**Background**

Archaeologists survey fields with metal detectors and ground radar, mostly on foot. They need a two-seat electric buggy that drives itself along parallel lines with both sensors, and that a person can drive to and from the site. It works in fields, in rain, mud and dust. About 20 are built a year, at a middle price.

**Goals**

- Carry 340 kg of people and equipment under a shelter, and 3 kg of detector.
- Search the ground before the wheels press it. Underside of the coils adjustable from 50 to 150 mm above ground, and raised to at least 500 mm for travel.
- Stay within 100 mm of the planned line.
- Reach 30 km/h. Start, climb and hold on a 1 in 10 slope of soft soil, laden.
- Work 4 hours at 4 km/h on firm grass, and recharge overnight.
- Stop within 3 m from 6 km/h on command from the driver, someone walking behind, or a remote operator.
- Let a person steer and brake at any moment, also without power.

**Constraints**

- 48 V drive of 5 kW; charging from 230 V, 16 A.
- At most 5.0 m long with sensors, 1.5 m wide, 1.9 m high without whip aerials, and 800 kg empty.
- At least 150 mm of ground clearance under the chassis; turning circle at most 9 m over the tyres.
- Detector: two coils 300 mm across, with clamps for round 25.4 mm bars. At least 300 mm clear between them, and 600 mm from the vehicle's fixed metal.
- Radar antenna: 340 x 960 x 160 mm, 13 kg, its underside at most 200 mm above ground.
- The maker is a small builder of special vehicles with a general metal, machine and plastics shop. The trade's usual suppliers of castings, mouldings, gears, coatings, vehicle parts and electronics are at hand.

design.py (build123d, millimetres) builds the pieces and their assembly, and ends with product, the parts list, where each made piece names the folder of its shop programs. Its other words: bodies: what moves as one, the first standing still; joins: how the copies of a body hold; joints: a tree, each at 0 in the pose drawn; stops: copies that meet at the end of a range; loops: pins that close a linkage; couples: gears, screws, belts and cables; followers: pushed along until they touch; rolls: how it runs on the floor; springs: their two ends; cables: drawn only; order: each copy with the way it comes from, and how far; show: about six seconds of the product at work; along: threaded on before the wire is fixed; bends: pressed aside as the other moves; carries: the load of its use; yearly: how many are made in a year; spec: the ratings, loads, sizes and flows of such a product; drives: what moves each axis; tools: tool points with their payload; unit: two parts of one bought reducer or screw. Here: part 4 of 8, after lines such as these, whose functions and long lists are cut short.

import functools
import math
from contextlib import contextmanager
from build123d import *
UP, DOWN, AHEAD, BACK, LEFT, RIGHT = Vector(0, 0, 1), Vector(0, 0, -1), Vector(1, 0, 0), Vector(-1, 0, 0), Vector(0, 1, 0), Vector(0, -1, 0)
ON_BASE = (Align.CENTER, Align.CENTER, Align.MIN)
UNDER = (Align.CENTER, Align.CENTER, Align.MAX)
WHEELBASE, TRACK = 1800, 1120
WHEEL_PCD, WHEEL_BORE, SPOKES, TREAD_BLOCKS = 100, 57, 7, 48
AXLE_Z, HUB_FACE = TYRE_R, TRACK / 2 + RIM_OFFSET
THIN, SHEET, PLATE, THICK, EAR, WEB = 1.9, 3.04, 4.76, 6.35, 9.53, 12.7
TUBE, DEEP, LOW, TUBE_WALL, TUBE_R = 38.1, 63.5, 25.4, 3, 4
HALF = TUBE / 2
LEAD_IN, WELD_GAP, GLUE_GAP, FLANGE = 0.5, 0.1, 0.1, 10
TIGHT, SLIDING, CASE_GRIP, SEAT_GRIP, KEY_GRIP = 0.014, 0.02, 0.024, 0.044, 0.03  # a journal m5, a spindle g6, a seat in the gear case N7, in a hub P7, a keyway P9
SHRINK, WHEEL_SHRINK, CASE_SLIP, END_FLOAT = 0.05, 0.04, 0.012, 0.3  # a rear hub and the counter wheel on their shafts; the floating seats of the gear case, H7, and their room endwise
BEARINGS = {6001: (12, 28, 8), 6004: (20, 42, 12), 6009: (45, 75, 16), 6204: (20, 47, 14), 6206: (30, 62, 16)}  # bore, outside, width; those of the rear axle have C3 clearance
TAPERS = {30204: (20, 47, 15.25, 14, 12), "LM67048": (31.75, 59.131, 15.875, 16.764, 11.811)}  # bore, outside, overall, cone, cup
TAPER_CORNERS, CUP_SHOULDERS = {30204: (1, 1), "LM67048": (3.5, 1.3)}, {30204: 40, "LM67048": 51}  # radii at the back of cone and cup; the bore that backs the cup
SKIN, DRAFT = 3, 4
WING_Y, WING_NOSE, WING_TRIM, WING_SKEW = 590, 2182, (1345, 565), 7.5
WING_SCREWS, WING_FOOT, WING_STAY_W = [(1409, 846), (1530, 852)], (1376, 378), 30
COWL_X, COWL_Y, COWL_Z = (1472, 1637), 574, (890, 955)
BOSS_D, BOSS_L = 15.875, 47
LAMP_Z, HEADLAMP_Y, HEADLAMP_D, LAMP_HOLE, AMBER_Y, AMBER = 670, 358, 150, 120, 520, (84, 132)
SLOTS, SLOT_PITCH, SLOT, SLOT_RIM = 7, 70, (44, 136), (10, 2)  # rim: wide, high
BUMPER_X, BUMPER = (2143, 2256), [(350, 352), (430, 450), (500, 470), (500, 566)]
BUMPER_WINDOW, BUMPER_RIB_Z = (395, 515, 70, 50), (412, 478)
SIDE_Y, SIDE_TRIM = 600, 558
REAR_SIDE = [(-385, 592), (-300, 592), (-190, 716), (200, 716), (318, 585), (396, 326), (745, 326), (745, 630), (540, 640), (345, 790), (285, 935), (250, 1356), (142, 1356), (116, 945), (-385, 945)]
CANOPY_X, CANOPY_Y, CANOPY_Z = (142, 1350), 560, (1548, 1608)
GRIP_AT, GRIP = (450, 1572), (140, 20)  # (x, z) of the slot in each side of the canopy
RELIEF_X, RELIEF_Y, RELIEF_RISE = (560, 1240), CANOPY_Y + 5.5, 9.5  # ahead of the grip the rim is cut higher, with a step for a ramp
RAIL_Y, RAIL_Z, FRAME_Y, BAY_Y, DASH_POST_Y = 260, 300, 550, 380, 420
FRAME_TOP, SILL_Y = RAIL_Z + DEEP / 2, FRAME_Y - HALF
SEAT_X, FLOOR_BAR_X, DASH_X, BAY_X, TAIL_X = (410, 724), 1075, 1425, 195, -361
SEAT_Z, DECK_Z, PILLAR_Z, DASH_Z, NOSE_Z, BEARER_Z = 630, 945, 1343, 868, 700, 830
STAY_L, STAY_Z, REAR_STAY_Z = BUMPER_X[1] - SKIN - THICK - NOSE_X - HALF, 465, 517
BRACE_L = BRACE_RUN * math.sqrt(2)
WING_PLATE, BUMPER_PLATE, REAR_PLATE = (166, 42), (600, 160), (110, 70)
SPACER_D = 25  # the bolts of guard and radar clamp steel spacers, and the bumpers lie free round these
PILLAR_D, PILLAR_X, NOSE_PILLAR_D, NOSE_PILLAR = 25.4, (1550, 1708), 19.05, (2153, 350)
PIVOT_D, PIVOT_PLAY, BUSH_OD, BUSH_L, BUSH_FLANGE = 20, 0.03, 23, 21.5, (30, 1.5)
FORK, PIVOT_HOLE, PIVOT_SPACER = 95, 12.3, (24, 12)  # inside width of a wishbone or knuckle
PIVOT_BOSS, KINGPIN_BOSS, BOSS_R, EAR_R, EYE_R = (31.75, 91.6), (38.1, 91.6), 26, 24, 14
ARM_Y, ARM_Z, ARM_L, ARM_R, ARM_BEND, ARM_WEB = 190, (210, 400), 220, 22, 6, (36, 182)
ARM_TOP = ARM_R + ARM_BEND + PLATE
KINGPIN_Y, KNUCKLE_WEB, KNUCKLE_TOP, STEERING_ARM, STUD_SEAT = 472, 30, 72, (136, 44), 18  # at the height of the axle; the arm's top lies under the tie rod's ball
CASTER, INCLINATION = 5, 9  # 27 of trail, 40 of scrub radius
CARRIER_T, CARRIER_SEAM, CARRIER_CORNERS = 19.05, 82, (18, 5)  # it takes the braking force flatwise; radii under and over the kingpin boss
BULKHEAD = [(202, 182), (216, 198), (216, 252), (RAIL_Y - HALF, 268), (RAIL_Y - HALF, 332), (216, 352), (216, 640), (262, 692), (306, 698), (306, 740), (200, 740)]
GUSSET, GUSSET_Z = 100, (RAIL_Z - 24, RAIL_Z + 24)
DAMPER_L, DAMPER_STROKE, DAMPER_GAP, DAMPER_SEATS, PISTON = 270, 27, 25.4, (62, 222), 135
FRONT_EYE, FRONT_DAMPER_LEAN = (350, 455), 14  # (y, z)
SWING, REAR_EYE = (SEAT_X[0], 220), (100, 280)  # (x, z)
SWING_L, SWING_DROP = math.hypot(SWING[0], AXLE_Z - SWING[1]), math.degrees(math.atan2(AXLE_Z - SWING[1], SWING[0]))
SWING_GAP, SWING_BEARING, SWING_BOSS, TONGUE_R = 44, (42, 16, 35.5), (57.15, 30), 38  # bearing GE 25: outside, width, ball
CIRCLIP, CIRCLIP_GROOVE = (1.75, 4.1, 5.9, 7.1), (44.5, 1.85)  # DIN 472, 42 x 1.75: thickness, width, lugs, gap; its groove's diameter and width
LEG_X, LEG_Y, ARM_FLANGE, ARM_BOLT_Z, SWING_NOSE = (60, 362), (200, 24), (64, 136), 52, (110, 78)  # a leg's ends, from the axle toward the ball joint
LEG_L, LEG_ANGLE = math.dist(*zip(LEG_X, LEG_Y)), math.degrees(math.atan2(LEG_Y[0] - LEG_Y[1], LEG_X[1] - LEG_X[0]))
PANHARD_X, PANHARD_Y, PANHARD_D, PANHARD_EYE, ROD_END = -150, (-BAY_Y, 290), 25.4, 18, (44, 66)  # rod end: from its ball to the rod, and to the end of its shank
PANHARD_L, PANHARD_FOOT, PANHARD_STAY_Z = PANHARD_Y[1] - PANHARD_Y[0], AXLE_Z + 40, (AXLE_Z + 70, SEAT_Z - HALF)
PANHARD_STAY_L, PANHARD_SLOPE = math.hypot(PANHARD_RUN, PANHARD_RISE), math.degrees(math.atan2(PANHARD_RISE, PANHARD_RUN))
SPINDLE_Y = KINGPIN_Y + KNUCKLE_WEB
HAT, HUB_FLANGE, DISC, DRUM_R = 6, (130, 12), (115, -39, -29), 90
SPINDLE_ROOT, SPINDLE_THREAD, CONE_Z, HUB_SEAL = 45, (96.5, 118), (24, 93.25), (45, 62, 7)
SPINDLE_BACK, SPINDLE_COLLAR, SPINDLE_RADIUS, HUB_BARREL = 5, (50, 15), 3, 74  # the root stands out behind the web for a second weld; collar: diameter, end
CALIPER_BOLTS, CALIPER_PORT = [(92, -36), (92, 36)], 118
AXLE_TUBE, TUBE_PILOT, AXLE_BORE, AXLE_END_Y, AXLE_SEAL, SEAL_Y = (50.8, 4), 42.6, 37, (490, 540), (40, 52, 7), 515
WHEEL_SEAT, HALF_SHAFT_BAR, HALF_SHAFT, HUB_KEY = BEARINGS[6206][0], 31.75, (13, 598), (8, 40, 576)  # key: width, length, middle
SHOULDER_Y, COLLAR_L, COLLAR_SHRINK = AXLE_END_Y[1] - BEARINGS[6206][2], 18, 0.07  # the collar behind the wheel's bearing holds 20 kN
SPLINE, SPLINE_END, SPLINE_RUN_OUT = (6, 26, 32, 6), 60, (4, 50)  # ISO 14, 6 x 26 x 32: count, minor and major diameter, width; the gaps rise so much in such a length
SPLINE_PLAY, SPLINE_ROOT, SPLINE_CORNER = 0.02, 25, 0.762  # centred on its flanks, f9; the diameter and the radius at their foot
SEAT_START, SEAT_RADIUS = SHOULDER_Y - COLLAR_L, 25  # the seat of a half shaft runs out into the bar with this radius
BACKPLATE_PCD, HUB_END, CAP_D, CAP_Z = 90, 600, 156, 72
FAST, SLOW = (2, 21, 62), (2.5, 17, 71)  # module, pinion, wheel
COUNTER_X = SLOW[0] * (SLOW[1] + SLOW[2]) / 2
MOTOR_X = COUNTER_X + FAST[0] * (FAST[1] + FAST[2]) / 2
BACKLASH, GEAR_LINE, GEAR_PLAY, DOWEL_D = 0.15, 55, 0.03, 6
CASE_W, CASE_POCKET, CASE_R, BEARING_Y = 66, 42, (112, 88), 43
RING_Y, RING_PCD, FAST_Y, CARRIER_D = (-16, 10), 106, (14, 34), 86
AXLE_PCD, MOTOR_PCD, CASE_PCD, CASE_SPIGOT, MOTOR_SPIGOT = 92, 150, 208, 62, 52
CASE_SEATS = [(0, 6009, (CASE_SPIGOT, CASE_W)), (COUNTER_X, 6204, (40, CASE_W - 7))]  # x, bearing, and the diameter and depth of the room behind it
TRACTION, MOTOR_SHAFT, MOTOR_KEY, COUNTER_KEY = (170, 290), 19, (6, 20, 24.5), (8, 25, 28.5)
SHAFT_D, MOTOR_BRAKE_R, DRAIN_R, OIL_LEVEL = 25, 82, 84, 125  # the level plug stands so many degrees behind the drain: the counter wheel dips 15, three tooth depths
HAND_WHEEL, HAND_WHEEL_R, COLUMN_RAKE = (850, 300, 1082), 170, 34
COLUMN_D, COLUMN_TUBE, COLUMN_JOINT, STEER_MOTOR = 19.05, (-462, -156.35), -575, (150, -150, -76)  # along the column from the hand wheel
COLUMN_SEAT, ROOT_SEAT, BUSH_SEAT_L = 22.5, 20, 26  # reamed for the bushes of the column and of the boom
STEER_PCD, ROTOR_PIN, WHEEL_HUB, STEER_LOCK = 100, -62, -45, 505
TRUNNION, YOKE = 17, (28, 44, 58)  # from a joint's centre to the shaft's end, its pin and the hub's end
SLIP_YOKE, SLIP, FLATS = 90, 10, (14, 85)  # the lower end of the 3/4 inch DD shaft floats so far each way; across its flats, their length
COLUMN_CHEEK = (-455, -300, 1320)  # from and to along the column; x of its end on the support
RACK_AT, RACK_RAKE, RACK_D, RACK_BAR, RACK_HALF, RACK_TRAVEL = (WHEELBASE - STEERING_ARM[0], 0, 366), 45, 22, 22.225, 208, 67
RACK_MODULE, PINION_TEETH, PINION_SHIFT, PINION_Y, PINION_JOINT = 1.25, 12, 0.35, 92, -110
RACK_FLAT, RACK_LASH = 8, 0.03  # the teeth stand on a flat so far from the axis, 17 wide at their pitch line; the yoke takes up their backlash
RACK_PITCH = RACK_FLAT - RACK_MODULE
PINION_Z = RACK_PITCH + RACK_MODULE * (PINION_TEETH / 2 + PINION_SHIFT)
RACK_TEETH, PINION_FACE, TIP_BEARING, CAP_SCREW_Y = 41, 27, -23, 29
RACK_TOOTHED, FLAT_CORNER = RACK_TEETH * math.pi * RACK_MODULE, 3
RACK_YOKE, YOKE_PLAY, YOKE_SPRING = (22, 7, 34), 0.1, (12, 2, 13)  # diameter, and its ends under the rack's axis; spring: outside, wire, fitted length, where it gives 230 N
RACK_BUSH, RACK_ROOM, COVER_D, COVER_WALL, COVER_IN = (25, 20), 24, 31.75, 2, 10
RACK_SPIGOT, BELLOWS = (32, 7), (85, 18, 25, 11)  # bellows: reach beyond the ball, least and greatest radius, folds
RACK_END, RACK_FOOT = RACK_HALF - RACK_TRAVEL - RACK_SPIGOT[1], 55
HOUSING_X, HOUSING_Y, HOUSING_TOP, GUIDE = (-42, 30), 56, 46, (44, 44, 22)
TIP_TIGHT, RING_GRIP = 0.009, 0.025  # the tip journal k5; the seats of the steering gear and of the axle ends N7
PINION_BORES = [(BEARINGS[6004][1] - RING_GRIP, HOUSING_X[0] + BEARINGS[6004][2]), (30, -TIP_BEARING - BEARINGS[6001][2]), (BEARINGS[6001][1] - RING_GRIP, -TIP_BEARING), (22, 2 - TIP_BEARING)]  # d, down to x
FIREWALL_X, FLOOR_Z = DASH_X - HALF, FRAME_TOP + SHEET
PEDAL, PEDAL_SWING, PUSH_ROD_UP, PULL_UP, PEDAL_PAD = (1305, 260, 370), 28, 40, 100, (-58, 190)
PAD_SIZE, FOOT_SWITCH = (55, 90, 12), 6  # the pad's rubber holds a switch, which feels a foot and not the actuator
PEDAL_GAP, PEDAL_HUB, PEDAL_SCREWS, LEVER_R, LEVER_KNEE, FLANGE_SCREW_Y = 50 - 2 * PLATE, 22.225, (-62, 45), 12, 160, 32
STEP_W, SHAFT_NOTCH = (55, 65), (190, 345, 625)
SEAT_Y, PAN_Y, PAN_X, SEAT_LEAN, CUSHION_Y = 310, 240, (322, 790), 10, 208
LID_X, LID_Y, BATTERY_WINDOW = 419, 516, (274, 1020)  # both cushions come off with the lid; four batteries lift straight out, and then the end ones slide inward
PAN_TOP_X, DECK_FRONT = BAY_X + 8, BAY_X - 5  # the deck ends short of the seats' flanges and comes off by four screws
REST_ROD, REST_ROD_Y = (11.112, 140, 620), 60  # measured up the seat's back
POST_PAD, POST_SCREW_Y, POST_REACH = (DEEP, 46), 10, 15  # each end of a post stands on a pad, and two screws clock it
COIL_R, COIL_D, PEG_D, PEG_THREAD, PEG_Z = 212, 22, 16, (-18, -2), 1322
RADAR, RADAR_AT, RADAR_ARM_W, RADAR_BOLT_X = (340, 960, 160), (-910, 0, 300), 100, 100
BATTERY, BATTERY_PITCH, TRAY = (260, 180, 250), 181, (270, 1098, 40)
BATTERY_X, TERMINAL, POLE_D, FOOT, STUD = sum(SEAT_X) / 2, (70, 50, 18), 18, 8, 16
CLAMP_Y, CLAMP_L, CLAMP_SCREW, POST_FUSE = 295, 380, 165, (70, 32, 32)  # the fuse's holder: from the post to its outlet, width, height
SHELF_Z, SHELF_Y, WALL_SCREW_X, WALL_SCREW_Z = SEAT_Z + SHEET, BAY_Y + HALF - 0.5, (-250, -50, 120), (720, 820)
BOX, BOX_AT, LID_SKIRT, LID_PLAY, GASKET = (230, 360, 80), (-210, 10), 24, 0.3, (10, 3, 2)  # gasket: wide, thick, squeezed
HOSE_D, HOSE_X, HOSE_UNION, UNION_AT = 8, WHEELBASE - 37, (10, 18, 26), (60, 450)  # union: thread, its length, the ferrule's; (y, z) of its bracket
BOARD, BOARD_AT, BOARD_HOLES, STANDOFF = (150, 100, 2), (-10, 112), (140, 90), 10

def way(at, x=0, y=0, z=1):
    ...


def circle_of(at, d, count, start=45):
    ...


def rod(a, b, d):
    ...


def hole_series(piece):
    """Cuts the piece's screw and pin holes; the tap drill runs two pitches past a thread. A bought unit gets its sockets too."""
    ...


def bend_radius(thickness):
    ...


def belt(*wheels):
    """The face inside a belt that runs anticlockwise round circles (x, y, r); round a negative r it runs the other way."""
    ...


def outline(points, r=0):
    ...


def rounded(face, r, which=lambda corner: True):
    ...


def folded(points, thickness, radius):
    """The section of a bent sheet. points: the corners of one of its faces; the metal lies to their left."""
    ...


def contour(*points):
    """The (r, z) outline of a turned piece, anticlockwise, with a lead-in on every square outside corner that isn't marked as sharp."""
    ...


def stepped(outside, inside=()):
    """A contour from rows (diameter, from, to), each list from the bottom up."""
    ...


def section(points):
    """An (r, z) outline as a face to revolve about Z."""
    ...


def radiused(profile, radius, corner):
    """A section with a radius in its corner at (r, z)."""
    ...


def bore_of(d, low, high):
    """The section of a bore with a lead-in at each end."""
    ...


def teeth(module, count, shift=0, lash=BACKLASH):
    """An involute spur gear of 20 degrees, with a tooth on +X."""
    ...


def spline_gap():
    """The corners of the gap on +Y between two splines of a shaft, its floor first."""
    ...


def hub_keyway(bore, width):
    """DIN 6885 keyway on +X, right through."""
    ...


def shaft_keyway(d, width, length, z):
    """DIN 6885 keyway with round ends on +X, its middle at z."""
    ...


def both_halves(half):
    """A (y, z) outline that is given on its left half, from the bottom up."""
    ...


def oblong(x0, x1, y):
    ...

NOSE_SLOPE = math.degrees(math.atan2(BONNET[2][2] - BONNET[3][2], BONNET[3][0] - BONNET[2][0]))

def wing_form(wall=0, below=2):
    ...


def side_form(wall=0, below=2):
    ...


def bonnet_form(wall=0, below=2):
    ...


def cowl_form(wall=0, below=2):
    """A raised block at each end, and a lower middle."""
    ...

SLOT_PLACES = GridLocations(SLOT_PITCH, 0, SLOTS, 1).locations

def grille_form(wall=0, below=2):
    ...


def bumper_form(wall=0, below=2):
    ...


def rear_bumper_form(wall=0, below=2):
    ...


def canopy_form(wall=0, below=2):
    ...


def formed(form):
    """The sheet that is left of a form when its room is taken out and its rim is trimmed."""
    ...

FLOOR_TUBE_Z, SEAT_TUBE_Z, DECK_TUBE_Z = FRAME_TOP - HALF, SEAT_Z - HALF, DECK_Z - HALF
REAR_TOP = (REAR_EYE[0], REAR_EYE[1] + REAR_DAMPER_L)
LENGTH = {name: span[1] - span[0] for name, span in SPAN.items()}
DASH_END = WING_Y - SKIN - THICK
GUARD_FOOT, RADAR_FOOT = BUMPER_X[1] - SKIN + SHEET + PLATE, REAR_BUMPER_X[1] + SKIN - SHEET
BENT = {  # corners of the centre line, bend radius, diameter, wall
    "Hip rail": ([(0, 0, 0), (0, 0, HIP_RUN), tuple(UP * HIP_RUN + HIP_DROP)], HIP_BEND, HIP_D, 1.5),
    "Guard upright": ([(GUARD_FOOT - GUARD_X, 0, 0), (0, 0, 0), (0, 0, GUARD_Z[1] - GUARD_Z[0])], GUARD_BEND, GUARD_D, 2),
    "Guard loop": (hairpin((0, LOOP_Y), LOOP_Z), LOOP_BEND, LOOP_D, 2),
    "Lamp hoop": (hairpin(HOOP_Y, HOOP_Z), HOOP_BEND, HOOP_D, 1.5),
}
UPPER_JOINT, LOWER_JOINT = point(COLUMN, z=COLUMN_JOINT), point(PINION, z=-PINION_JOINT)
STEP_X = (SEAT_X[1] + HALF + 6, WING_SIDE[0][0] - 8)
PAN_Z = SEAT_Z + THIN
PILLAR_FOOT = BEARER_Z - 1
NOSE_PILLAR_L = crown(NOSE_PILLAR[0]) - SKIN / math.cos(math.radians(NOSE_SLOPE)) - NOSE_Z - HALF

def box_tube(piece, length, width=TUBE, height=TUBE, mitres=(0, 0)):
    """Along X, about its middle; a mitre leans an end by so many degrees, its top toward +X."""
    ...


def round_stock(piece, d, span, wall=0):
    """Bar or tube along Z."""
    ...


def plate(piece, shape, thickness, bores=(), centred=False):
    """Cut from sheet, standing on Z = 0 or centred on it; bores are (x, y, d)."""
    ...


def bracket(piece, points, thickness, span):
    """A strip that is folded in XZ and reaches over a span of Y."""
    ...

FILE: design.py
def fork(piece, cheek, gap, level, web, bores=()):
    """A U of plate: two cheeks in XZ, and a web over a span of X whose outer face lies at the level; bores are (x, d)."""
    up, half = math.copysign(1, level), gap / 2 + PLATE
    start = level - up * (PLATE + ARM_BEND + 1)
    corners = [(half, start), (half, level), (-half, level), (-half, start)]
    with BuildPart() as channel:
        extrude(Plane.YZ.offset(web[0]) * folded(corners[::int(up)], PLATE, ARM_BEND), amount=web[1] - web[0], dir=AHEAD)
        for side in (-1, 1):
            extrude(Plane.XZ.offset(-side * gap / 2) * cheek, amount=PLATE, dir=LEFT * side)
        for x, d in bores:
            add(rod((x, -gap, 0), (x, gap, 0), d), mode=Mode.SUBTRACT)
        hole_series(piece)
    return channel.part


def open_box(piece, length, width, height, closed=False):
    """A pan of thin sheet with four walls; closed, they run on past their bends until they meet."""
    relief = THIN + bend_radius(THIN) + 0.5
    with BuildPart() as pan:
        for plane, across, along, short in ((Plane.XZ, length, width, THIN + 0.2), (Plane.YZ, width, length, 0)):
            walls = [(-across / 2, height), (-across / 2, 0), (across / 2, 0), (across / 2, height)]
            extrude(plane * folded(walls, THIN, bend_radius(THIN)), amount=along / 2 - relief, both=True)
            for k in (-1, 1) if closed else ():
                wall = [(k * (across / 2 - depth), z) for depth, z in ((0, relief + THIN), (THIN, relief + THIN), (THIN, height), (0, height))]
                extrude(plane * outline(wall), amount=along / 2 - short, both=True)
        hole_series(piece)
    return pan.part


def turned(piece, points):
    with BuildPart() as part:
        revolve(section(points), Axis.Z)
        hole_series(piece)
    return part.part


def bent_tube(piece):
    points, radius, d, wall = BENT[piece]
    with BuildPart() as tube:
        with BuildLine() as path:
            FilletPolyline(*points, radius=radius)
        with BuildSketch(Plane(points[0], z_dir=Vector(points[1]) - Vector(points[0]))):
            Circle(d / 2)
            Circle(d / 2 - wall, mode=Mode.SUBTRACT)
        sweep(path=path.line)
        hole_series(piece)
    return tube.part


def skin_panel(piece, shell, windows=()):
    """A formed skin with its windows and screw holes."""
    with BuildPart() as formed_sheet:
        add(shell)
        for window in windows:
            extrude(window, amount=200, dir=UP, mode=Mode.SUBTRACT)
        hole_series(piece)
    return formed_sheet.part


# ======== Frame ========


def make_rear_cross_member():
    return box_tube("Rear cross member", 2 * FRAME_Y, height=DEEP)


def make_main_rail():
    return box_tube("Main rail", LENGTH["Main rail"], height=DEEP)


def make_sill():
    return box_tube("Sill", LENGTH["Sill"])


def make_cross_tube():
    return box_tube("Cross tube", LENGTH["Cross tube"])


def make_outrigger():
    return box_tube("Outrigger", LENGTH["Outrigger"])


def make_rack_beam():
    return box_tube("Rack beam", LENGTH["Cross tube"])


def make_seat_post():
    return box_tube("Seat post", LENGTH["Seat post"])


def make_seat_rail():
    return box_tube("Seat rail", 2 * FRAME_Y)


def make_rear_rail():
    return box_tube("Rear rail", LENGTH["Rear rail"])


def make_tail_beam():
    return box_tube("Tail beam", 2 * FRAME_Y)


def make_brace():
    return box_tube("Brace", BRACE_L, mitres=(45, -45))


def make_hanger():
    return box_tube("Hanger", LENGTH["Hanger"])


def make_bumper_stay():
    return box_tube("Bumper stay", STAY_L)


def make_bay_post():
    return box_tube("Bay post", LENGTH["Bay post"])


def make_back_beam():
    return box_tube("Back beam", 2 * (SIDE_Y - SKIN))


def make_pillar():
    return box_tube("Pillar", LENGTH["Pillar"])


def make_top_bar():
    return box_tube("Top bar", LENGTH["Top bar"])


def make_dash_post():
    return box_tube("Dash post", LENGTH["Dash post"])


def make_brake_post():
    return box_tube("Brake post", LENGTH["Brake post"])


def make_bonnet_bearer():
    return box_tube("Bonnet bearer", LENGTH["Bonnet bearer"])


def make_dash_beam():
    return box_tube("Dash beam", 2 * DASH_END, width=DEEP)


def make_column_support():
    return box_tube("Column support", LENGTH["Column support"], PIVOT_BOSS[0], mitres=(COLUMN_RAKE - 90, 0))


def make_nose_post():
    return box_tube("Nose post", LENGTH["Nose post"])


def make_nose_beam():
    return box_tube("Nose beam", 2 * FRAME_Y)


def make_column_tube():
    return round_stock("Column tube", PIVOT_BOSS[0], COLUMN_TUBE, PLATE)


def make_column_cheek():
    """Lies on the side of the support and along the column tube."""
    low, high, end = COLUMN_CHEEK
    along = [Vector(k * 5, z).rotate(Axis.Z, 90 - COLUMN_RAKE) for k, z in ((1, high), (-1, high), (-1, low))]
    ends = [Vector(end - HAND_WHEEL[0], DASH_Z - HALF + k * 13 - HAND_WHEEL[2]) for k in (-1, 1)]
    return plate("Column cheek", outline(along + ends, 3), PLATE, centred=True)


def make_gusset():
    return plate("Gusset", outline([(0, 8), (8, 0), (GUSSET, 0), (GUSSET, 10), (10, GUSSET), (0, GUSSET)]), PLATE, centred=True)

def make_corner_plate():
    wide, long = FRAME_Y - BAY_Y - HALF - 6, 160
    return plate("Corner plate", outline([(0, 8), (8, 0), (long, 0), (long, 10), (10, wide), (0, wide)]), PLATE, centred=True)


def make_side_truss():
    """Closes the ends of the seat rail and of the cross member, and runs down to the sill."""
    toe, foot, top = SEAT_X[1] - SEAT_X[0] - 24, FRAME_TOP - 26, SEAT_Z - 2
    shape = outline([(-HALF, RAIL_Z - DEEP / 2), (HALF, RAIL_Z - DEEP / 2), (50, foot), (toe, foot), (toe, FRAME_TOP), (HALF, top), (-HALF, top)], 4)
    return plate("Side truss", shape - outline([(24, FRAME_TOP + 20), (toe - 80, FRAME_TOP + 20), (24, top - 72)], 14), PLATE, centred=True)


def make_post_pad():
    return plate("Post pad", RectangleRounded(*POST_PAD, 3), THICK)


def make_panhard_post():
    return box_tube("Panhard post", LENGTH["Panhard post"])


def make_panhard_stay():
    return box_tube("Panhard stay", PANHARD_STAY_L, TUBE, LOW, (PANHARD_SLOPE, PANHARD_SLOPE))


def make_panhard_cheek():
    return plate("Panhard cheek", belt((0, 0, PANHARD_EYE), (0, 100, 12)), PLATE, centred=True)


def make_suspension_bulkhead():
    shape = outline([(y, z - AXLE_Z) for y, z in both_halves(BULKHEAD)], 6) - Pos(0, 250) * RectangleRounded(330, 230, 40) - RectangleRounded(260, 150, 40)
    return plate("Suspension bulkhead", shape, PLATE, [(s * ARM_Y, z - AXLE_Z, PIVOT_BOSS[0] + WELD_GAP) for s in (-1, 1) for z in ARM_Z], centred=True)


def make_hose_bracket():
    reach = WHEELBASE - DAMPER_GAP / 2 - PLATE - HOSE_X
    return plate("Hose bracket", belt((0, 0, EYE_R), (reach + 8, -58, 6), (reach + 8, -42, 6)) & Rectangle(2 * reach, 200), SHEET, centred=True)


def make_pivot_boss():
    d, length = PIVOT_BOSS
    return turned("Pivot boss", stepped([(d, -length / 2, length / 2)], [(BUSH_OD, -length / 2, length / 2)]))


def make_pivot_sleeve():
    r, bore, end = (PIVOT_D - PIVOT_PLAY) / 2, PIVOT_HOLE / 2, FORK / 2
    return turned("Pivot sleeve", contour((r, -end), (r, end), (bore + 0.2, end), (bore, end - 0.2), (bore, 0.2 - end), (bore + 0.2, -end)))


def make_pivot_spacer():
    (d, length), bore = PIVOT_SPACER, PIVOT_HOLE / 2
    return turned("Pivot spacer", contour((d / 2, 0), (d / 2, length), (bore + 0.2, length), (bore, length - 0.2), (bore, 0.2), (bore + 0.2, 0)))


def make_swing_bracket():
    """One of two cheeks that straddle the cross member from below."""
    level, half = RAIL_Z - DEEP / 2 - SWING[1], 32
    cheek = Circle(half) + Rectangle(2 * half, level + DEEP / 2, align=(Align.CENTER, Align.MIN))
    return plate("Swing bracket", cheek - Pos(0, level + DEEP / 2) * Rectangle(TUBE + 2 * WELD_GAP, DEEP), PLATE, centred=True)


def make_battery_tray():
    return open_box("Battery tray", *TRAY)


def lug(reach, half):
    """An eye on the origin whose foot lies so far up, or down."""
    x, y = math.copysign(half, reach), reach + math.copysign(8, reach)
    return belt((-x, y, 6), (0, 0, EYE_R), (x, y, 6)) & Rectangle(100, 2 * abs(reach))


def make_damper_top_lug():
    return plate("Damper top lug", lug(SEAT_Z - TUBE - REAR_TOP[1], 20), PLATE, centred=True)


def make_rear_bumper_plate():
    return plate("Rear bumper plate", RectangleRounded(*REAR_PLATE, 8), THICK)


def make_panel_boss():
    return round_stock("Panel boss", BOSS_D, (0, BOSS_L))


def make_wing_plate():
    return plate("Wing plate", RectangleRounded(*WING_PLATE, 6), THICK, centred=True)


def make_steering_motor_plate():
    return plate("Steering motor plate", Circle(STEER_PCD / 2 + 10), THICK, [(0, 0, 27)])


def make_bumper_plate():
    return plate("Bumper plate", RectangleRounded(*BUMPER_PLATE, 20) - RectangleRounded(150, 100, 20), THICK)


def make_bumper_spacer():
    return plate("Bumper spacer", Circle(SPACER_D / 2), SHEET)


# ======== Rear axle ========


def case_seat(size, floating):
    """Diameter and depth: the right half holds its outer rings, and those in the left half float."""
    _, outside, width = BEARINGS[size]
    return (outside + CASE_SLIP, BEARING_Y + width + END_FLOAT) if floating else (outside - CASE_GRIP, BEARING_Y + width)


def gear_case(piece, motor_side):
    """Half of the gear case; its joint face is Z = 0."""
    with BuildPart() as case:
        extrude(belt((0, 0, CASE_R[0]), (MOTOR_X, 0, CASE_R[1])), amount=CASE_W, dir=DOWN)
        extrude(belt((0, 0, 96), (COUNTER_X, 0, 68), (MOTOR_X, 0, 30), (COUNTER_X, 0, 68)), amount=CASE_POCKET, dir=DOWN, mode=Mode.SUBTRACT)
        for x, size, relief in CASE_SEATS:
            seat, depth = case_seat(size, motor_side)
            with Locations((x, 0)):
                Cylinder(seat / 2, depth, align=UNDER, mode=Mode.SUBTRACT)
                Cylinder(relief[0] / 2, relief[1], align=UNDER, mode=Mode.SUBTRACT)
            with Locations((x, 0, -CASE_POCKET)):
                Cone(seat / 2, seat / 2 + LEAD_IN, LEAD_IN, align=UNDER, mode=Mode.SUBTRACT)
        if motor_side:
            with Locations((MOTOR_X, 0)):
                Cylinder(MOTOR_SPIGOT / 2, CASE_W, align=UNDER, mode=Mode.SUBTRACT)
        hole_series(piece)
    return case.part


def make_right_gear_case():
    return gear_case("Right gear case", False)


def make_left_gear_case():
    return gear_case("Left gear case", True)


def make_ring_gear():
    with BuildPart() as gear:
        extrude(Pos(0, 0, RING_Y[0]) * teeth(SLOW[0], SLOW[2]), amount=RING_Y[1] - RING_Y[0], dir=UP)
        revolve(bore_of(CARRIER_D + GEAR_PLAY, *RING_Y), Axis.Z, mode=Mode.SUBTRACT)
        hole_series("Ring gear")
    return gear.part


def make_counter_shaft():
    journal, width, low, high = BEARINGS[6204][0] + TIGHT, BEARINGS[6204][2], RING_Y[0] - 1, RING_Y[1] + 1
    rows = [(journal, -BEARING_Y - width, -BEARING_Y), (27, -BEARING_Y, low + 1), (32, low + 1, FAST_Y[0]), (SHAFT_D, FAST_Y[0], BEARING_Y), (journal, BEARING_Y, BEARING_Y + width)]
    with BuildPart() as shaft:
        revolve(section(stepped(rows)), Axis.Z)
        extrude(Pos(0, 0, low) * teeth(SLOW[0], SLOW[1]), amount=high - low, dir=UP)
        shaft_keyway(SHAFT_D, *COUNTER_KEY)
    return shaft.part


def make_counter_wheel():
    with BuildPart() as gear:
        extrude(Pos(0, 0, FAST_Y[0]) * teeth(FAST[0], FAST[2]), amount=FAST_Y[1] - FAST_Y[0], dir=UP)
        revolve(section(stepped([(37, FAST_Y[0], BEARING_Y - 1), (28.4, BEARING_Y - 1, BEARING_Y)])), Axis.Z)
        revolve(bore_of(SHAFT_D - WHEEL_SHRINK, FAST_Y[0], BEARING_Y), Axis.Z, mode=Mode.SUBTRACT)
        hub_keyway(SHAFT_D, 8)
    return gear.part


def make_motor_pinion():
    low, high = FAST_Y[0] - 1, FAST_Y[1] + 1
    with BuildPart() as gear:
        extrude(Pos(0, 0, low) * teeth(FAST[0], FAST[1]), amount=high - low, dir=UP)
        revolve(bore_of(MOTOR_SHAFT - TIGHT, low, high), Axis.Z, mode=Mode.SUBTRACT)
        hub_keyway(MOTOR_SHAFT, 6)
    return gear.part


def make_pinion_washer():
    return plate("Pinion washer", Circle(13), SHEET)


def make_axle_tube():
    return round_stock("Axle tube", AXLE_TUBE[0], (CASE_W + FLANGE, AXLE_END_Y[0]), AXLE_TUBE[1])


def make_trailing_plate():
    shape = Circle(36) + Rectangle(LEG_X[0] - 2 * EAR, 72, align=(Align.MIN, Align.CENTER))
    return plate("Trailing plate", shape, PLATE, [(0, 0, AXLE_TUBE[0] + WELD_GAP)], centred=True)


def make_spring_lug():
    return plate("Spring lug", belt((0, 0, 40), (REAR_EYE[0], REAR_EYE[1] - AXLE_Z, 18)), PLATE, [(0, 0, AXLE_TUBE[0] + WELD_GAP)], centred=True)


def make_panhard_lug():
    reach = -PANHARD_X - math.sqrt(AXLE_TUBE[0] ** 2 - TUBE ** 2) / 2
    return plate("Panhard lug", belt((0, 0, PANHARD_EYE), (reach + 10, -46, 6), (reach + 10, 46, 6)) & Rectangle(2 * reach, 200), PLATE, centred=True)


def make_arm_flange():
    return plate("Arm flange", RectangleRounded(*ARM_FLANGE, 14), EAR)


def make_swing_leg():
    return box_tube("Swing leg", LEG_L, DEEP, TUBE, (-LEG_ANGLE, -LEG_ANGLE))


def make_swing_nose():
    return plate("Swing nose", RectangleRounded(*SWING_NOSE, 6), EAR)


def make_swing_tongue():
    shape = Circle(TONGUE_R) + Rectangle(SWING_L - LEG_X[1] - EAR, 2 * TONGUE_R - 10, align=(Align.MAX, Align.CENTER))
    return plate("Swing tongue", shape, WEB, [(0, 0, SWING_BOSS[0] + WELD_GAP)], centred=True)


def make_swing_boss():
    """The bearing lies between a shoulder and a circlip; its seat is bored after welding."""
    (d, length), (outside, width, _), (groove, slot) = SWING_BOSS, SWING_BEARING, CIRCLIP_GROOVE
    end, face, seat, shoulder = length / 2, width / 2, (outside - RING_GRIP) / 2, outside / 2 - 2.5
    return turned("Swing boss", contour((d / 2, -end), (d / 2, end), (seat, end), (seat, face + slot, "sharp"), (groove / 2, face + slot), (groove / 2, face), (seat, face, "sharp"),
                                        (seat, -face), (shoulder, -face), (shoulder, -end)))


def make_panhard_rod():
    return round_stock("Panhard rod", PANHARD_D, (ROD_END[0], PANHARD_L - ROD_END[0]))


def make_axle_flange():
    face = CASE_W + FLANGE
    return turned("Axle flange", stepped([(CASE_SPIGOT - 0.1, CASE_W - 5, CASE_W), (AXLE_PCD + 20, CASE_W, face), (TUBE_PILOT, face, face + 10)], [(AXLE_BORE, CASE_W - 5, face + 10)]))


def make_axle_end():
    start, end = AXLE_END_Y
    return turned("Axle end", stepped([(TUBE_PILOT, start - 10, start), (73, start, end - 12), (BACKPLATE_PCD + 20, end - 12, end)],
                                      [(AXLE_BORE, start - 10, SEAT_START - 3), (AXLE_SEAL[0] + 5, SEAT_START - 3, SEAL_Y), (AXLE_SEAL[1], SEAL_Y, SHOULDER_Y), (BEARINGS[6206][1] - RING_GRIP, SHOULDER_Y, end)]))


def make_half_shaft():
    """One length of bar from spline to hub, with no shoulder: its seat runs out in a radius."""
    (start, end), r, seat, (rise, run) = HALF_SHAFT, HALF_SHAFT_BAR / 2, (WHEEL_SEAT + TIGHT) / 2, SPLINE_RUN_OUT
    blend, gap = SEAT_START - math.sqrt(SEAT_RADIUS ** 2 - (SEAT_RADIUS - r + seat) ** 2), outline(spline_gap(), SPLINE_CORNER)
    with BuildPart() as shaft:
        with BuildSketch(Plane.XZ):
            with BuildLine():
                Polyline((seat, SEAT_START), (seat, end - LEAD_IN), (seat - LEAD_IN, end), (0, end), (0, start), (r - LEAD_IN, start), (r, start + LEAD_IN), (r, blend))
                TangentArc((seat, SEAT_START), (r, blend), tangent=(0, -1))
            make_face()
        revolve(axis=Axis.Z)
        for at in circle_of(Pos(0, 0, SPLINE_END), 0, SPLINE[0], 0):
            extrude(at * gap, amount=SPLINE_END, dir=DOWN, mode=Mode.SUBTRACT)
            extrude(at * gap, amount=math.hypot(rise, run), dir=way(at, 0, rise, run).normalized(), mode=Mode.SUBTRACT)
        shaft_keyway(WHEEL_SEAT, *HUB_KEY)
        hole_series("Half shaft")
    return shaft.part


def make_bearing_collar():
    """Shrunk on behind the wheel's bearing; the axle seal runs on it."""
    r, bore = AXLE_SEAL[0] / 2, (WHEEL_SEAT + TIGHT - COLLAR_SHRINK) / 2
    return turned("Bearing collar", contour((r - 1, SEAT_START), (r, SEAT_START + 3), (r, SHOULDER_Y), (bore, SHOULDER_Y), (bore, SEAT_START)))


def make_rear_hub():
    start, face = AXLE_END_Y[1], HUB_FACE - HAT
    rows = [(39, start, start + 2), (48, start + 2, start + 6), (54, start + 6, face - HUB_FLANGE[1]), (HUB_FLANGE[0], face - HUB_FLANGE[1], face), (WHEEL_BORE - 0.1, face, HUB_END)]
    with BuildPart() as hub:
        revolve(section(stepped(rows, [(WHEEL_SEAT + TIGHT - SHRINK, start, HUB_END)])), Axis.Z)
        hub_keyway(WHEEL_SEAT, 8)
        hole_series("Rear hub")
    return hub.part


def make_hub_washer():
    return plate("Hub washer", Circle(23), PLATE)


# ======== Front suspension ========


def make_wishbone():
    return fork("Wishbone", belt((0, 0, ARM_R), (ARM_L, 0, ARM_R)), FORK, ARM_TOP, ARM_WEB, [(x, PIVOT_HOLE) for x in (0, ARM_L)])


def make_damper_foot_lug():
    return plate("Damper foot lug", lug(ARM_Z[1] + ARM_TOP - FRONT_EYE[1], 15), PLATE, centred=True)


def make_carrier_plate():
    x, y = ARM_Y + ARM_L - KINGPIN_Y, ARM_Z[1] - AXLE_Z
    low, high = (Vector(-KINGPIN_BOSS[0] / 2, k * CARRIER_SEAM / 2).rotate(Axis.Z, INCLINATION) for k in (-1, 1))
    shape = (belt((x, -y, BOSS_R), (x, y, BOSS_R)) + outline([(x, low.Y), (low.X, low.Y), (high.X, high.Y), (x, high.Y)])).face()
    for end, r in zip((low, high), CARRIER_CORNERS):
        shape = shape.fillet_2d(r, [shape.vertices().sort_by_distance((x + BOSS_R, end.Y, 0))[0]])
    return plate("Carrier plate", shape, CARRIER_T, [(x, k * y, PIVOT_BOSS[0] + WELD_GAP) for k in (-1, 1)], centred=True)


def make_kingpin_boss():
    d, length = KINGPIN_BOSS
    return turned("Kingpin boss", stepped([(d, -length / 2, length / 2)], [(BUSH_OD, -length / 2, length / 2)]))


def make_knuckle_web():
    top = KNUCKLE_TOP - 10
    shape = belt((-82, -45, 10), (-26, -top, 10), (22, -top, 10), (*CALIPER_BOLTS[0], 13), (*CALIPER_BOLTS[1], 13), (22, top, 10), (-26, top, 10), (-82, 45, 10))
    return plate("Knuckle web", shape, WEB, [(0, 0, SPINDLE_ROOT + WELD_GAP)])


def make_spindle():
    """The inner bearing's wide corner leaves room for a radius at the shoulder: 520 N m give 165 MPa there, 285 in the radius."""
    seat, end, (start, tip), (collar, collar_end) = CONE_Z[0] + 18, CONE_Z[1] - 0.75, SPINDLE_THREAD, SPINDLE_COLLAR
    inner, outer = (TAPERS[size][0] - SLIDING for size in ("LM67048", 30204))
    radii = [(SPINDLE_ROOT, -SPINDLE_BACK), (SPINDLE_ROOT, WEB), (collar, WEB), (collar, collar_end), (HUB_SEAL[0], collar_end), (HUB_SEAL[0], CONE_Z[0]),
             (inner, CONE_Z[0]), (inner, seat), (outer, end - 17), (outer, end), (13, end), (13, start)]
    profile = section(contour((0, -SPINDLE_BACK), *((d / 2, z) for d, z in radii), (8, start, "sharp"), (8, tip), (0, tip)))
    with BuildPart() as stub_axle:
        revolve(radiused(profile, SPINDLE_RADIUS, (inner / 2, CONE_Z[0])), Axis.Z)
        hole_series("Spindle")
    return stub_axle.part


def knuckle_ear(piece, z):
    """Square to the kingpin; its face at that height meets the web."""
    lean = math.radians(INCLINATION)
    reach = (KNUCKLE_WEB + z * math.sin(lean)) / math.cos(lean)
    shape = Circle(EAR_R) + Rectangle(2 * EAR_R, reach, align=(Align.CENTER, Align.MIN)) - Pos(0, reach + 50) * Rectangle(100, 100)
    return plate(piece, shape, EAR, [(0, 0, PIVOT_HOLE)], centred=True)


def make_steering_arm():
    shape = belt((-52, KNUCKLE_WEB, 22), (-STEERING_ARM[0], -STEERING_ARM[1], 14)) - Pos(0, KNUCKLE_WEB + 50) * Rectangle(400, 100)
    return plate("Steering arm", shape, EAR, centred=True)


def make_knuckle_ear():
    return knuckle_ear("Knuckle ear", -FORK / 2 - EAR)


def make_upper_knuckle_ear():
    return knuckle_ear("Upper knuckle ear", FORK / 2)


def make_front_hub():
    start, face, end = CONE_Z[0] - 7.5, HUB_FACE - HAT - SPINDLE_Y, HUB_END - SPINDLE_Y
    inner, outer = CONE_Z[0] + TAPERS["LM67048"][2], CONE_Z[1] - TAPERS[30204][2]
    bores = [(HUB_SEAL[1], start, CONE_Z[0]), (TAPERS["LM67048"][1] - SEAT_GRIP, CONE_Z[0], inner), (CUP_SHOULDERS["LM67048"], inner, inner + 8),
             (CUP_SHOULDERS[30204], inner + 8, outer), (TAPERS[30204][1] - SEAT_GRIP, outer, end)]
    return turned("Front hub", stepped([(HUB_BARREL, start, face - HUB_FLANGE[1]), (HUB_FLANGE[0], face - HUB_FLANGE[1], face), (WHEEL_BORE - 0.1, face, end)], bores))


# ======== Steering ========


def rack_bores(outer, inner):
    """From a block's outer end: the seat of the bush, room for the rack, and the socket of the cover tube."""
    inward = math.copysign(1, inner - outer)
    for d, start, end in ((RACK_BUSH[0], outer, outer + inward * RACK_BUSH[1]), (RACK_ROOM, outer, inner), (COVER_D + 0.1, inner - inward * COVER_IN, inner)):
        add(rod((0, start, 0), (0, end, 0), d), mode=Mode.SUBTRACT)


def make_pinion_housing():
    (top, bottom), start = HOUSING_X, HOUSING_Y
    shape = outline([(-HALF, -RACK_FOOT), (HALF, -RACK_FOOT), (HALF, -22), (bottom, -10), (bottom, HOUSING_TOP), (top, HOUSING_TOP), (top, -10), (-HALF, -22)])
    with BuildPart() as housing:
        extrude(Plane.XZ.offset(-start) * rounded(shape, 10, lambda p: abs(p.Y + 22) < 1), amount=RACK_END - start, dir=LEFT)
        rack_bores(RACK_END, start)
        for d, x in PINION_BORES:
            add(rod((top, PINION_Y, PINION_Z), (x, PINION_Y, PINION_Z), d), mode=Mode.SUBTRACT)
        hole_series("Pinion housing")
    return housing.part


def make_rack_guide():
    width, length, top = GUIDE
    with BuildPart() as guide:
        with BuildSketch(Plane.XZ.offset(RACK_END)):
            Circle(top)
            Rectangle(width, RACK_FOOT, align=(Align.CENTER, Align.MAX))
        extrude(amount=length, dir=LEFT)
        rack_bores(-RACK_END, length - RACK_END)
        hole_series("Rack guide")
    return guide.part


def make_rack_cover():
    return round_stock("Rack cover", COVER_D, (GUIDE[1] - RACK_END - COVER_IN, HOUSING_Y + COVER_IN), COVER_WALL)


def rack_sleeve(piece, play):
    outside, length = RACK_BUSH
    return turned(piece, stepped([(outside + 0.05, -length, 0), (RACK_SPIGOT[0], 0, RACK_SPIGOT[1])], [(RACK_D + play, -length, RACK_SPIGOT[1])]))


def make_rack_bush():
    return rack_sleeve("Rack bush", 0.1)


def make_rack_stop():
    """Ends the travel and carries the bellows; the teeth pass it freely."""
    return rack_sleeve("Rack stop", 0.6)


def make_rack_yoke():
    """Cradles the rack behind the pinion."""
    d, near, far = RACK_YOKE
    with BuildPart() as yoke:
        revolve(section(stepped([(d - 2 * SLIDING, -far, -near)])), Axis.Z)
        add(rod(RIGHT * d, LEFT * d, RACK_D + 2 * SLIDING), mode=Mode.SUBTRACT)
        hole_series("Rack yoke")
    return yoke.part


def make_rack():
    step, slope = math.pi * RACK_MODULE, math.tan(math.radians(20))
    half = lambda z: step / 4 + RACK_LASH / 2 + z * slope
    gap = [(k * half(z), RACK_PITCH + z) for k, z in ((-1, -1.25 * RACK_MODULE), (1, -1.25 * RACK_MODULE), (1, 1.2 * RACK_MODULE), (-1, 1.2 * RACK_MODULE))]
    with BuildPart() as bar:
        add(rod((0, -RACK_HALF, 0), (0, RACK_HALF, 0), RACK_D))
        with BuildSketch(Plane.YZ):
            with Locations((PINION_Y, RACK_FLAT)):
                RectangleRounded(RACK_TOOTHED + 2 * FLAT_CORNER, RACK_D, FLAT_CORNER, align=(Align.CENTER, Align.MIN))
            with Locations((PINION_Y, 0)), GridLocations(step, 0, RACK_TEETH, 1):
                Polygon(*gap, align=None)
        extrude(amount=RACK_D, both=True, mode=Mode.SUBTRACT)
        hole_series("Rack")
    return bar.part


def make_steering_pinion():
    low, seat, end = TIP_BEARING + BEARINGS[6001][2], -HOUSING_X[0] - BEARINGS[6004][2], -PINION_JOINT - YOKE[0]
    rows = [(BEARINGS[6001][0] + TIP_TIGHT, TIP_BEARING, low + 1), (12.5, low + 1, seat - 3), (24, seat - 3, seat), (BEARINGS[6004][0] + TIGHT, seat, -HOUSING_X[0] + 2), (COLUMN_D, -HOUSING_X[0] + 2, end)]
    with BuildPart() as shaft:
        revolve(section(stepped(rows)), Axis.Z)
        extrude(Pos(0, 0, low) * teeth(RACK_MODULE, PINION_TEETH, PINION_SHIFT, RACK_LASH), amount=PINION_FACE, dir=UP)
        hole_series("Steering pinion")
    return shaft.part


def make_pinion_cap():
    return plate("Pinion cap", belt((0, -CAP_SCREW_Y, 7), (0, 0, 25), (0, CAP_SCREW_Y, 7), (0, 0, 25)), SHEET, [(0, 0, 35)])


def make_intermediate_shaft():
    end, (across, length) = (LOWER_JOINT - UPPER_JOINT).length - YOKE[0] - SLIP, FLATS
    with BuildPart() as shaft:
        add(rod(UP * YOKE[0], UP * end, COLUMN_D))
        with Locations((0, 0, end)), GridLocations(across + 10, 0, 2, 1):
            Box(10, COLUMN_D, length, align=UNDER, mode=Mode.SUBTRACT)
        hole_series("Intermediate shaft")
    return shaft.part


def make_column_shaft():
    return round_stock("Column shaft", COLUMN_D, (COLUMN_JOINT + YOKE[0], ROTOR_PIN + 14))


def make_column_bush():
    return turned("Column bush", stepped([(COLUMN_SEAT + 0.05, -24, 0), (26, 0, 2)], [(COLUMN_D + 0.12, -24, 2)]))


# ======== Floor, pedals and bay ========


def make_floor():
    return plate("Floor", outline(oblong(SEAT_X[1] + HALF + 0.5, FIREWALL_X, FRAME_Y), 5), SHEET)


def make_floor_mat():
    return plate("Floor mat", outline(oblong(STEP_X[0], PEDAL[0] - 100, SILL_Y - STEP_W[0] - 4), 25), SHEET)


def make_firewall():
    top, (near, far, low) = DASH_Z - TUBE - 1 - FLOOR_Z, SHAFT_NOTCH
    corners = [(-FRAME_Y, 0), (FRAME_Y, 0), (FRAME_Y, top), (-near, top), (-near, low - FLOOR_Z), (-far, low - FLOOR_Z), (-far, top), (-FRAME_Y, top)]
    return plate("Firewall", outline(corners, 6), SHEET)


def make_sill_step():
    half, (inner, outer) = (STEP_X[1] - STEP_X[0]) / 2, STEP_W
    with BuildPart() as step:
        extrude(Plane.YZ * folded([(-inner, 0), (outer, 0), (outer, -20)], SHEET, bend_radius(SHEET)), amount=half, dir=AHEAD, both=True)
        hole_series("Sill step")
    return step.part


def make_pedal_bracket():
    level = FLOOR_Z - PEDAL[2]
    cheek = Circle(20) + Rectangle(40, -level - PLATE - ARM_BEND, align=(Align.CENTER, Align.MAX))
    with BuildPart() as foot:
        add(fork("", cheek, PEDAL_GAP, level, (-20, 20)))
        extrude(Pos(0, 0, level) * outline(oblong(PEDAL_SCREWS[0] - 12, PEDAL_SCREWS[1] + 12, PEDAL_GAP / 2 - ARM_BEND - 1), 4), amount=PLATE, dir=UP)
        hole_series("Pedal bracket")
    return foot.part


def make_pedal_lever():
    drop = FLOOR_Z + PLATE - PEDAL[2] + 6  # heel and toe stop on the bracket
    heel, toe = Vector(-32, drop), Vector(21, drop).rotate(Axis.Z, PEDAL_SWING)
    foot = belt((heel.X, heel.Y, 6), (0, 0, 18)) + belt((toe.X, toe.Y, 6), (0, 0, 18))
    arm = belt((0, 0, LEVER_R), (0, LEVER_KNEE, LEVER_R)) + belt((0, LEVER_KNEE, LEVER_R), (*PEDAL_PAD, LEVER_R)) + Pos(PEDAL_PAD) * Rectangle(2 * LEVER_R + 4, 36)
    return plate("Pedal lever", foot + arm, EAR, [(0, 0, PEDAL_HUB + WELD_GAP)], centred=True)


def make_pedal_hub():
    half = PEDAL_GAP / 2 - 0.3
    return turned("Pedal hub", stepped([(PEDAL_HUB, -half, half)], [(10.2, -half, half)]))


def make_pedal_pad():
    return plate("Pedal pad", RectangleRounded(*PAD_SIZE), PLATE)


def make_battery_clamp():
    with BuildPart() as angle:
        extrude(Plane.XZ * outline([(0, 0), (TUBE, 0), (TUBE, TUBE_WALL), (TUBE_WALL, TUBE_WALL), (TUBE_WALL, TUBE), (0, TUBE)]), amount=CLAMP_L / 2, both=True)
        hole_series("Battery clamp")
    return angle.part


def make_equipment_shelf():
    """Its tongue runs between the bay posts up to the back panel."""
    x, tongue = BAY_X - HALF - 1, BAY_Y - HALF - 1
    half = [(TAIL_X + HALF + 1, SHELF_Y), (x, SHELF_Y), (x, tongue), (BAY_X + HALF - 0.5, tongue)]
    return plate("Equipment shelf", outline(half + [(x, -y) for x, y in half[::-1]], 4), SHEET)


def splash_wall(piece, side):
    """Shuts the bay off from a rear tyre: it runs along the rear rail, then outward across the tail post."""
    length, height = BAY_X - TAIL_X, DECK_Z - SEAT_Z + TUBE - 0.5
    plan = folded([(0, FRAME_Y - BAY_Y - HALF), (0, 0), (length, 0)], THIN, bend_radius(THIN))
    plan = plan if side > 0 else plan.mirror(Plane.XZ)
    with BuildPart() as wall:
        extrude(plan, amount=height, dir=UP)
        with Locations((length, 0, height)):
            Box(2 * TUBE + 1, 4 * THIN, 2 * TUBE, mode=Mode.SUBTRACT)  # for the back beam
        hole_series(piece)
    return wall.part


def make_left_splash_wall():
    return splash_wall("Left splash wall", 1)


def make_right_splash_wall():
    return splash_wall("Right splash wall", -1)


def make_control_box():
    """The seams of its corners are sealed from inside"""
    return open_box("Control box", *BOX, closed=True)


def make_control_box_lid():
    return open_box("Control box lid", *(size + 2 * (LID_PLAY + THIN) for size in BOX[:2]), LID_SKIRT)


def make_interface_board():
    return plate("Interface board", Rectangle(*BOARD[:2]), BOARD[2], [(i * BOARD_HOLES[0] / 2, j * BOARD_HOLES[1] / 2, 3.2) for i in (-1, 1) for j in (-1, 1)])


# ======== Body ========


def make_seat_box():
    window = Pos(BATTERY_X - SEAT_X[1] - HALF, 0) * RectangleRounded(*BATTERY_WINDOW, 8)
    with BuildPart() as cover:
        add(bracket("Seat box", [(BAY_X - SEAT_X[1], 0), (0, 0), (0, FLOOR_Z + 1 - SEAT_Z)], THIN, (-FRAME_Y, FRAME_Y)))
        extrude(window, amount=THIN, dir=UP, mode=Mode.SUBTRACT)
    return cover.part


def tabbed(x0, x1, half, tab_x):
    """An oblong with a tab for one screw between the seats, at the end that is named second."""
    side = [(x0, half), (x1, half), (x1, SEAT_Y - PAN_Y - 10), (tab_x, SEAT_Y - PAN_Y - 10)]
    return outline(side + [(x, -y) for x, y in side[::-1]], 8)


def make_battery_lid():
    return plate("Battery lid", tabbed(PAN_X[1], LID_X, LID_Y, SEAT_X[0] - HALF), SHEET)


def make_back_panel():
    return plate("Back panel", Pos(0, 0.5) * Rectangle(2 * FRAME_Y, DECK_Z - PAN_Z - 1, align=(Align.CENTER, Align.MIN)), THIN)


def make_tail_panel():
    return plate("Tail panel", Rectangle(2 * FRAME_Y, DECK_Z - SEAT_Z + TUBE - 0.5, align=(Align.CENTER, Align.MIN)), THIN)


def make_load_deck():
    return plate("Load deck", tabbed(REAR_SIDE[0][0], DECK_FRONT, SIDE_TRIM - 2, BAY_X + HALF + THIN), SHEET)


def make_left_rear_side():
    return skin_panel("Left rear side", formed(side_form))


def make_right_rear_side():
    return skin_panel("Right rear side", mirror(formed(side_form), Plane.YZ))


def make_left_wing():
    return skin_panel("Left wing", formed(wing_form))


def make_right_wing():
    return skin_panel("Right wing", mirror(formed(wing_form), Plane.YZ))


def make_wing_stay():
    """Holds the wing's foot off the sill."""
    reach, top = WING_Y - SKIN - PLATE - FRAME_Y, WING_FOOT[1] - FLOOR_TUBE_Z
    return bracket("Wing stay", [(reach, top + 14), (reach, top - 24), (0, top - 24), (0, -14)], PLATE, (-WING_STAY_W / 2, WING_STAY_W / 2))


def make_cowl():
    return skin_panel("Cowl", formed(cowl_form))


def make_bonnet():
    return skin_panel("Bonnet", formed(bonnet_form))


def make_panel_pillar():
    return round_stock("Panel pillar", PILLAR_D, (0, COWL_Z[1] - SKIN - PILLAR_FOOT))


def make_nose_pillar():
    with BuildPart() as pillar:
        Cylinder(NOSE_PILLAR_D / 2, NOSE_PILLAR_L + NOSE_PILLAR_D, align=ON_BASE)
        split(bisect_by=Plane((0, 0, NOSE_PILLAR_L), z_dir=DOWN.rotate(Axis.Y, NOSE_SLOPE)))
        hole_series("Nose pillar")
    return pillar.part


def grille_windows():
    slots = [at * RectangleRounded(*SLOT, 16) for at in SLOT_PLACES]
    return slots + [Pos(s * HEADLAMP_Y, 0) * Circle(LAMP_HOLE / 2) for s in (-1, 1)]

def make_grille():
    return skin_panel("Grille", formed(grille_form), grille_windows())


def make_lamp_panel():
    shape = outline(both_halves([(584, -74), (584, 76), (462, 76), (440, 106)]), 8)
    return plate("Lamp panel", shape, SHEET, [(s * HEADLAMP_Y, 0, LAMP_HOLE) for s in (-1, 1)])


def bumper_windows():
    y, z, width, height = BUMPER_WINDOW
    return [Pos(s * y, z - BUMPER[0][1]) * RectangleRounded(width, height, 8) for s in (-1, 1)]


def make_front_bumper():
    return skin_panel("Front bumper", formed(bumper_form), bumper_windows())


def make_rear_bumper():
    return skin_panel("Rear bumper", formed(rear_bumper_form))


def make_canopy():
    """Each grip slot is a cut between two holes."""
    shell, (length, high) = formed(canopy_form), GRIP
    with BuildPart() as roof:
        add(shell)
        with BuildSketch(Plane.XY.offset(GRIP_AT[1] - CANOPY_Z[0])):
            with Locations((GRIP_AT[0] - CANOPY_X[0], 0)), GridLocations(0, 2 * CANOPY_Y, 1, 2):
                SlotOverall(length - high, high)
        extrude(amount=high / 2 - LEAD_IN, both=True, mode=Mode.SUBTRACT)
        with BuildSketch():
            with Locations((sum(RELIEF_X) / 2 - CANOPY_X[0], 0)), GridLocations(0, 2 * RELIEF_Y, 1, 2):
                SlotCenterToCenter(RELIEF_X[1] - RELIEF_X[0], high)
        extrude(amount=RELIEF_RISE, mode=Mode.SUBTRACT)
        hole_series("Canopy")
    return roof.part


def make_radar_arm():
    level = RADAR_AT[2] - REAR_STAY_Z
    return bracket("Radar arm", [(RADAR_AT[0] - RADAR_BOLT_X - 25 - RADAR_FOOT, level), (0, level), (0, REAR_PLATE[1] / 2)], EAR, (-RADAR_ARM_W / 2, RADAR_ARM_W / 2))


def make_coil_peg():
    (tip, start), neck = PEG_THREAD, 3 * COIL_D + 4
    return turned("Coil peg", contour((0, tip), (3, tip), (3, start, "sharp"), (2.3, start), (2.3, 0), (PEG_D / 2, 0), (PEG_D / 2, neck), (14, neck), (14, neck + 6), (0, neck + 6)))


# ======== Seats and cab ========


def seat_pan(piece, side):
    """Cut back for the battery lid; an arm along its outer edge carries the hip rail."""
    top, length = DECK_Z - PAN_Z, PAN_X[1] - PAN_X[0]
    bend = -top * math.tan(math.radians(SEAT_LEAN))
    room = Pos(LID_X - 1 - PAN_X[0] + length / 2, -side * SEAT_Y) * RectangleRounded(length, 2 * (LID_Y + 1), 8)
    with BuildPart() as pan:
        add(bracket(piece, [(length, 0), (0, 0), (bend, top), (DECK_FRONT + 1 - PAN_X[0], top)], THIN, (-PAN_Y, PAN_Y)))
        extrude(room, amount=THIN, dir=DOWN, mode=Mode.SUBTRACT)
    return pan.part


def make_seat_pan():
    return seat_pan("Seat pan", 1)


def make_right_seat_pan():
    return seat_pan("Right seat pan", -1)


def make_headrest_rod():
    with BuildPart() as bar:
        add(rod((REST_ROD[1], 0, 0), (REST_ROD[2], 0, 0), REST_ROD[0]))
    return bar.part


def make_hip_rail():
    return bent_tube("Hip rail")
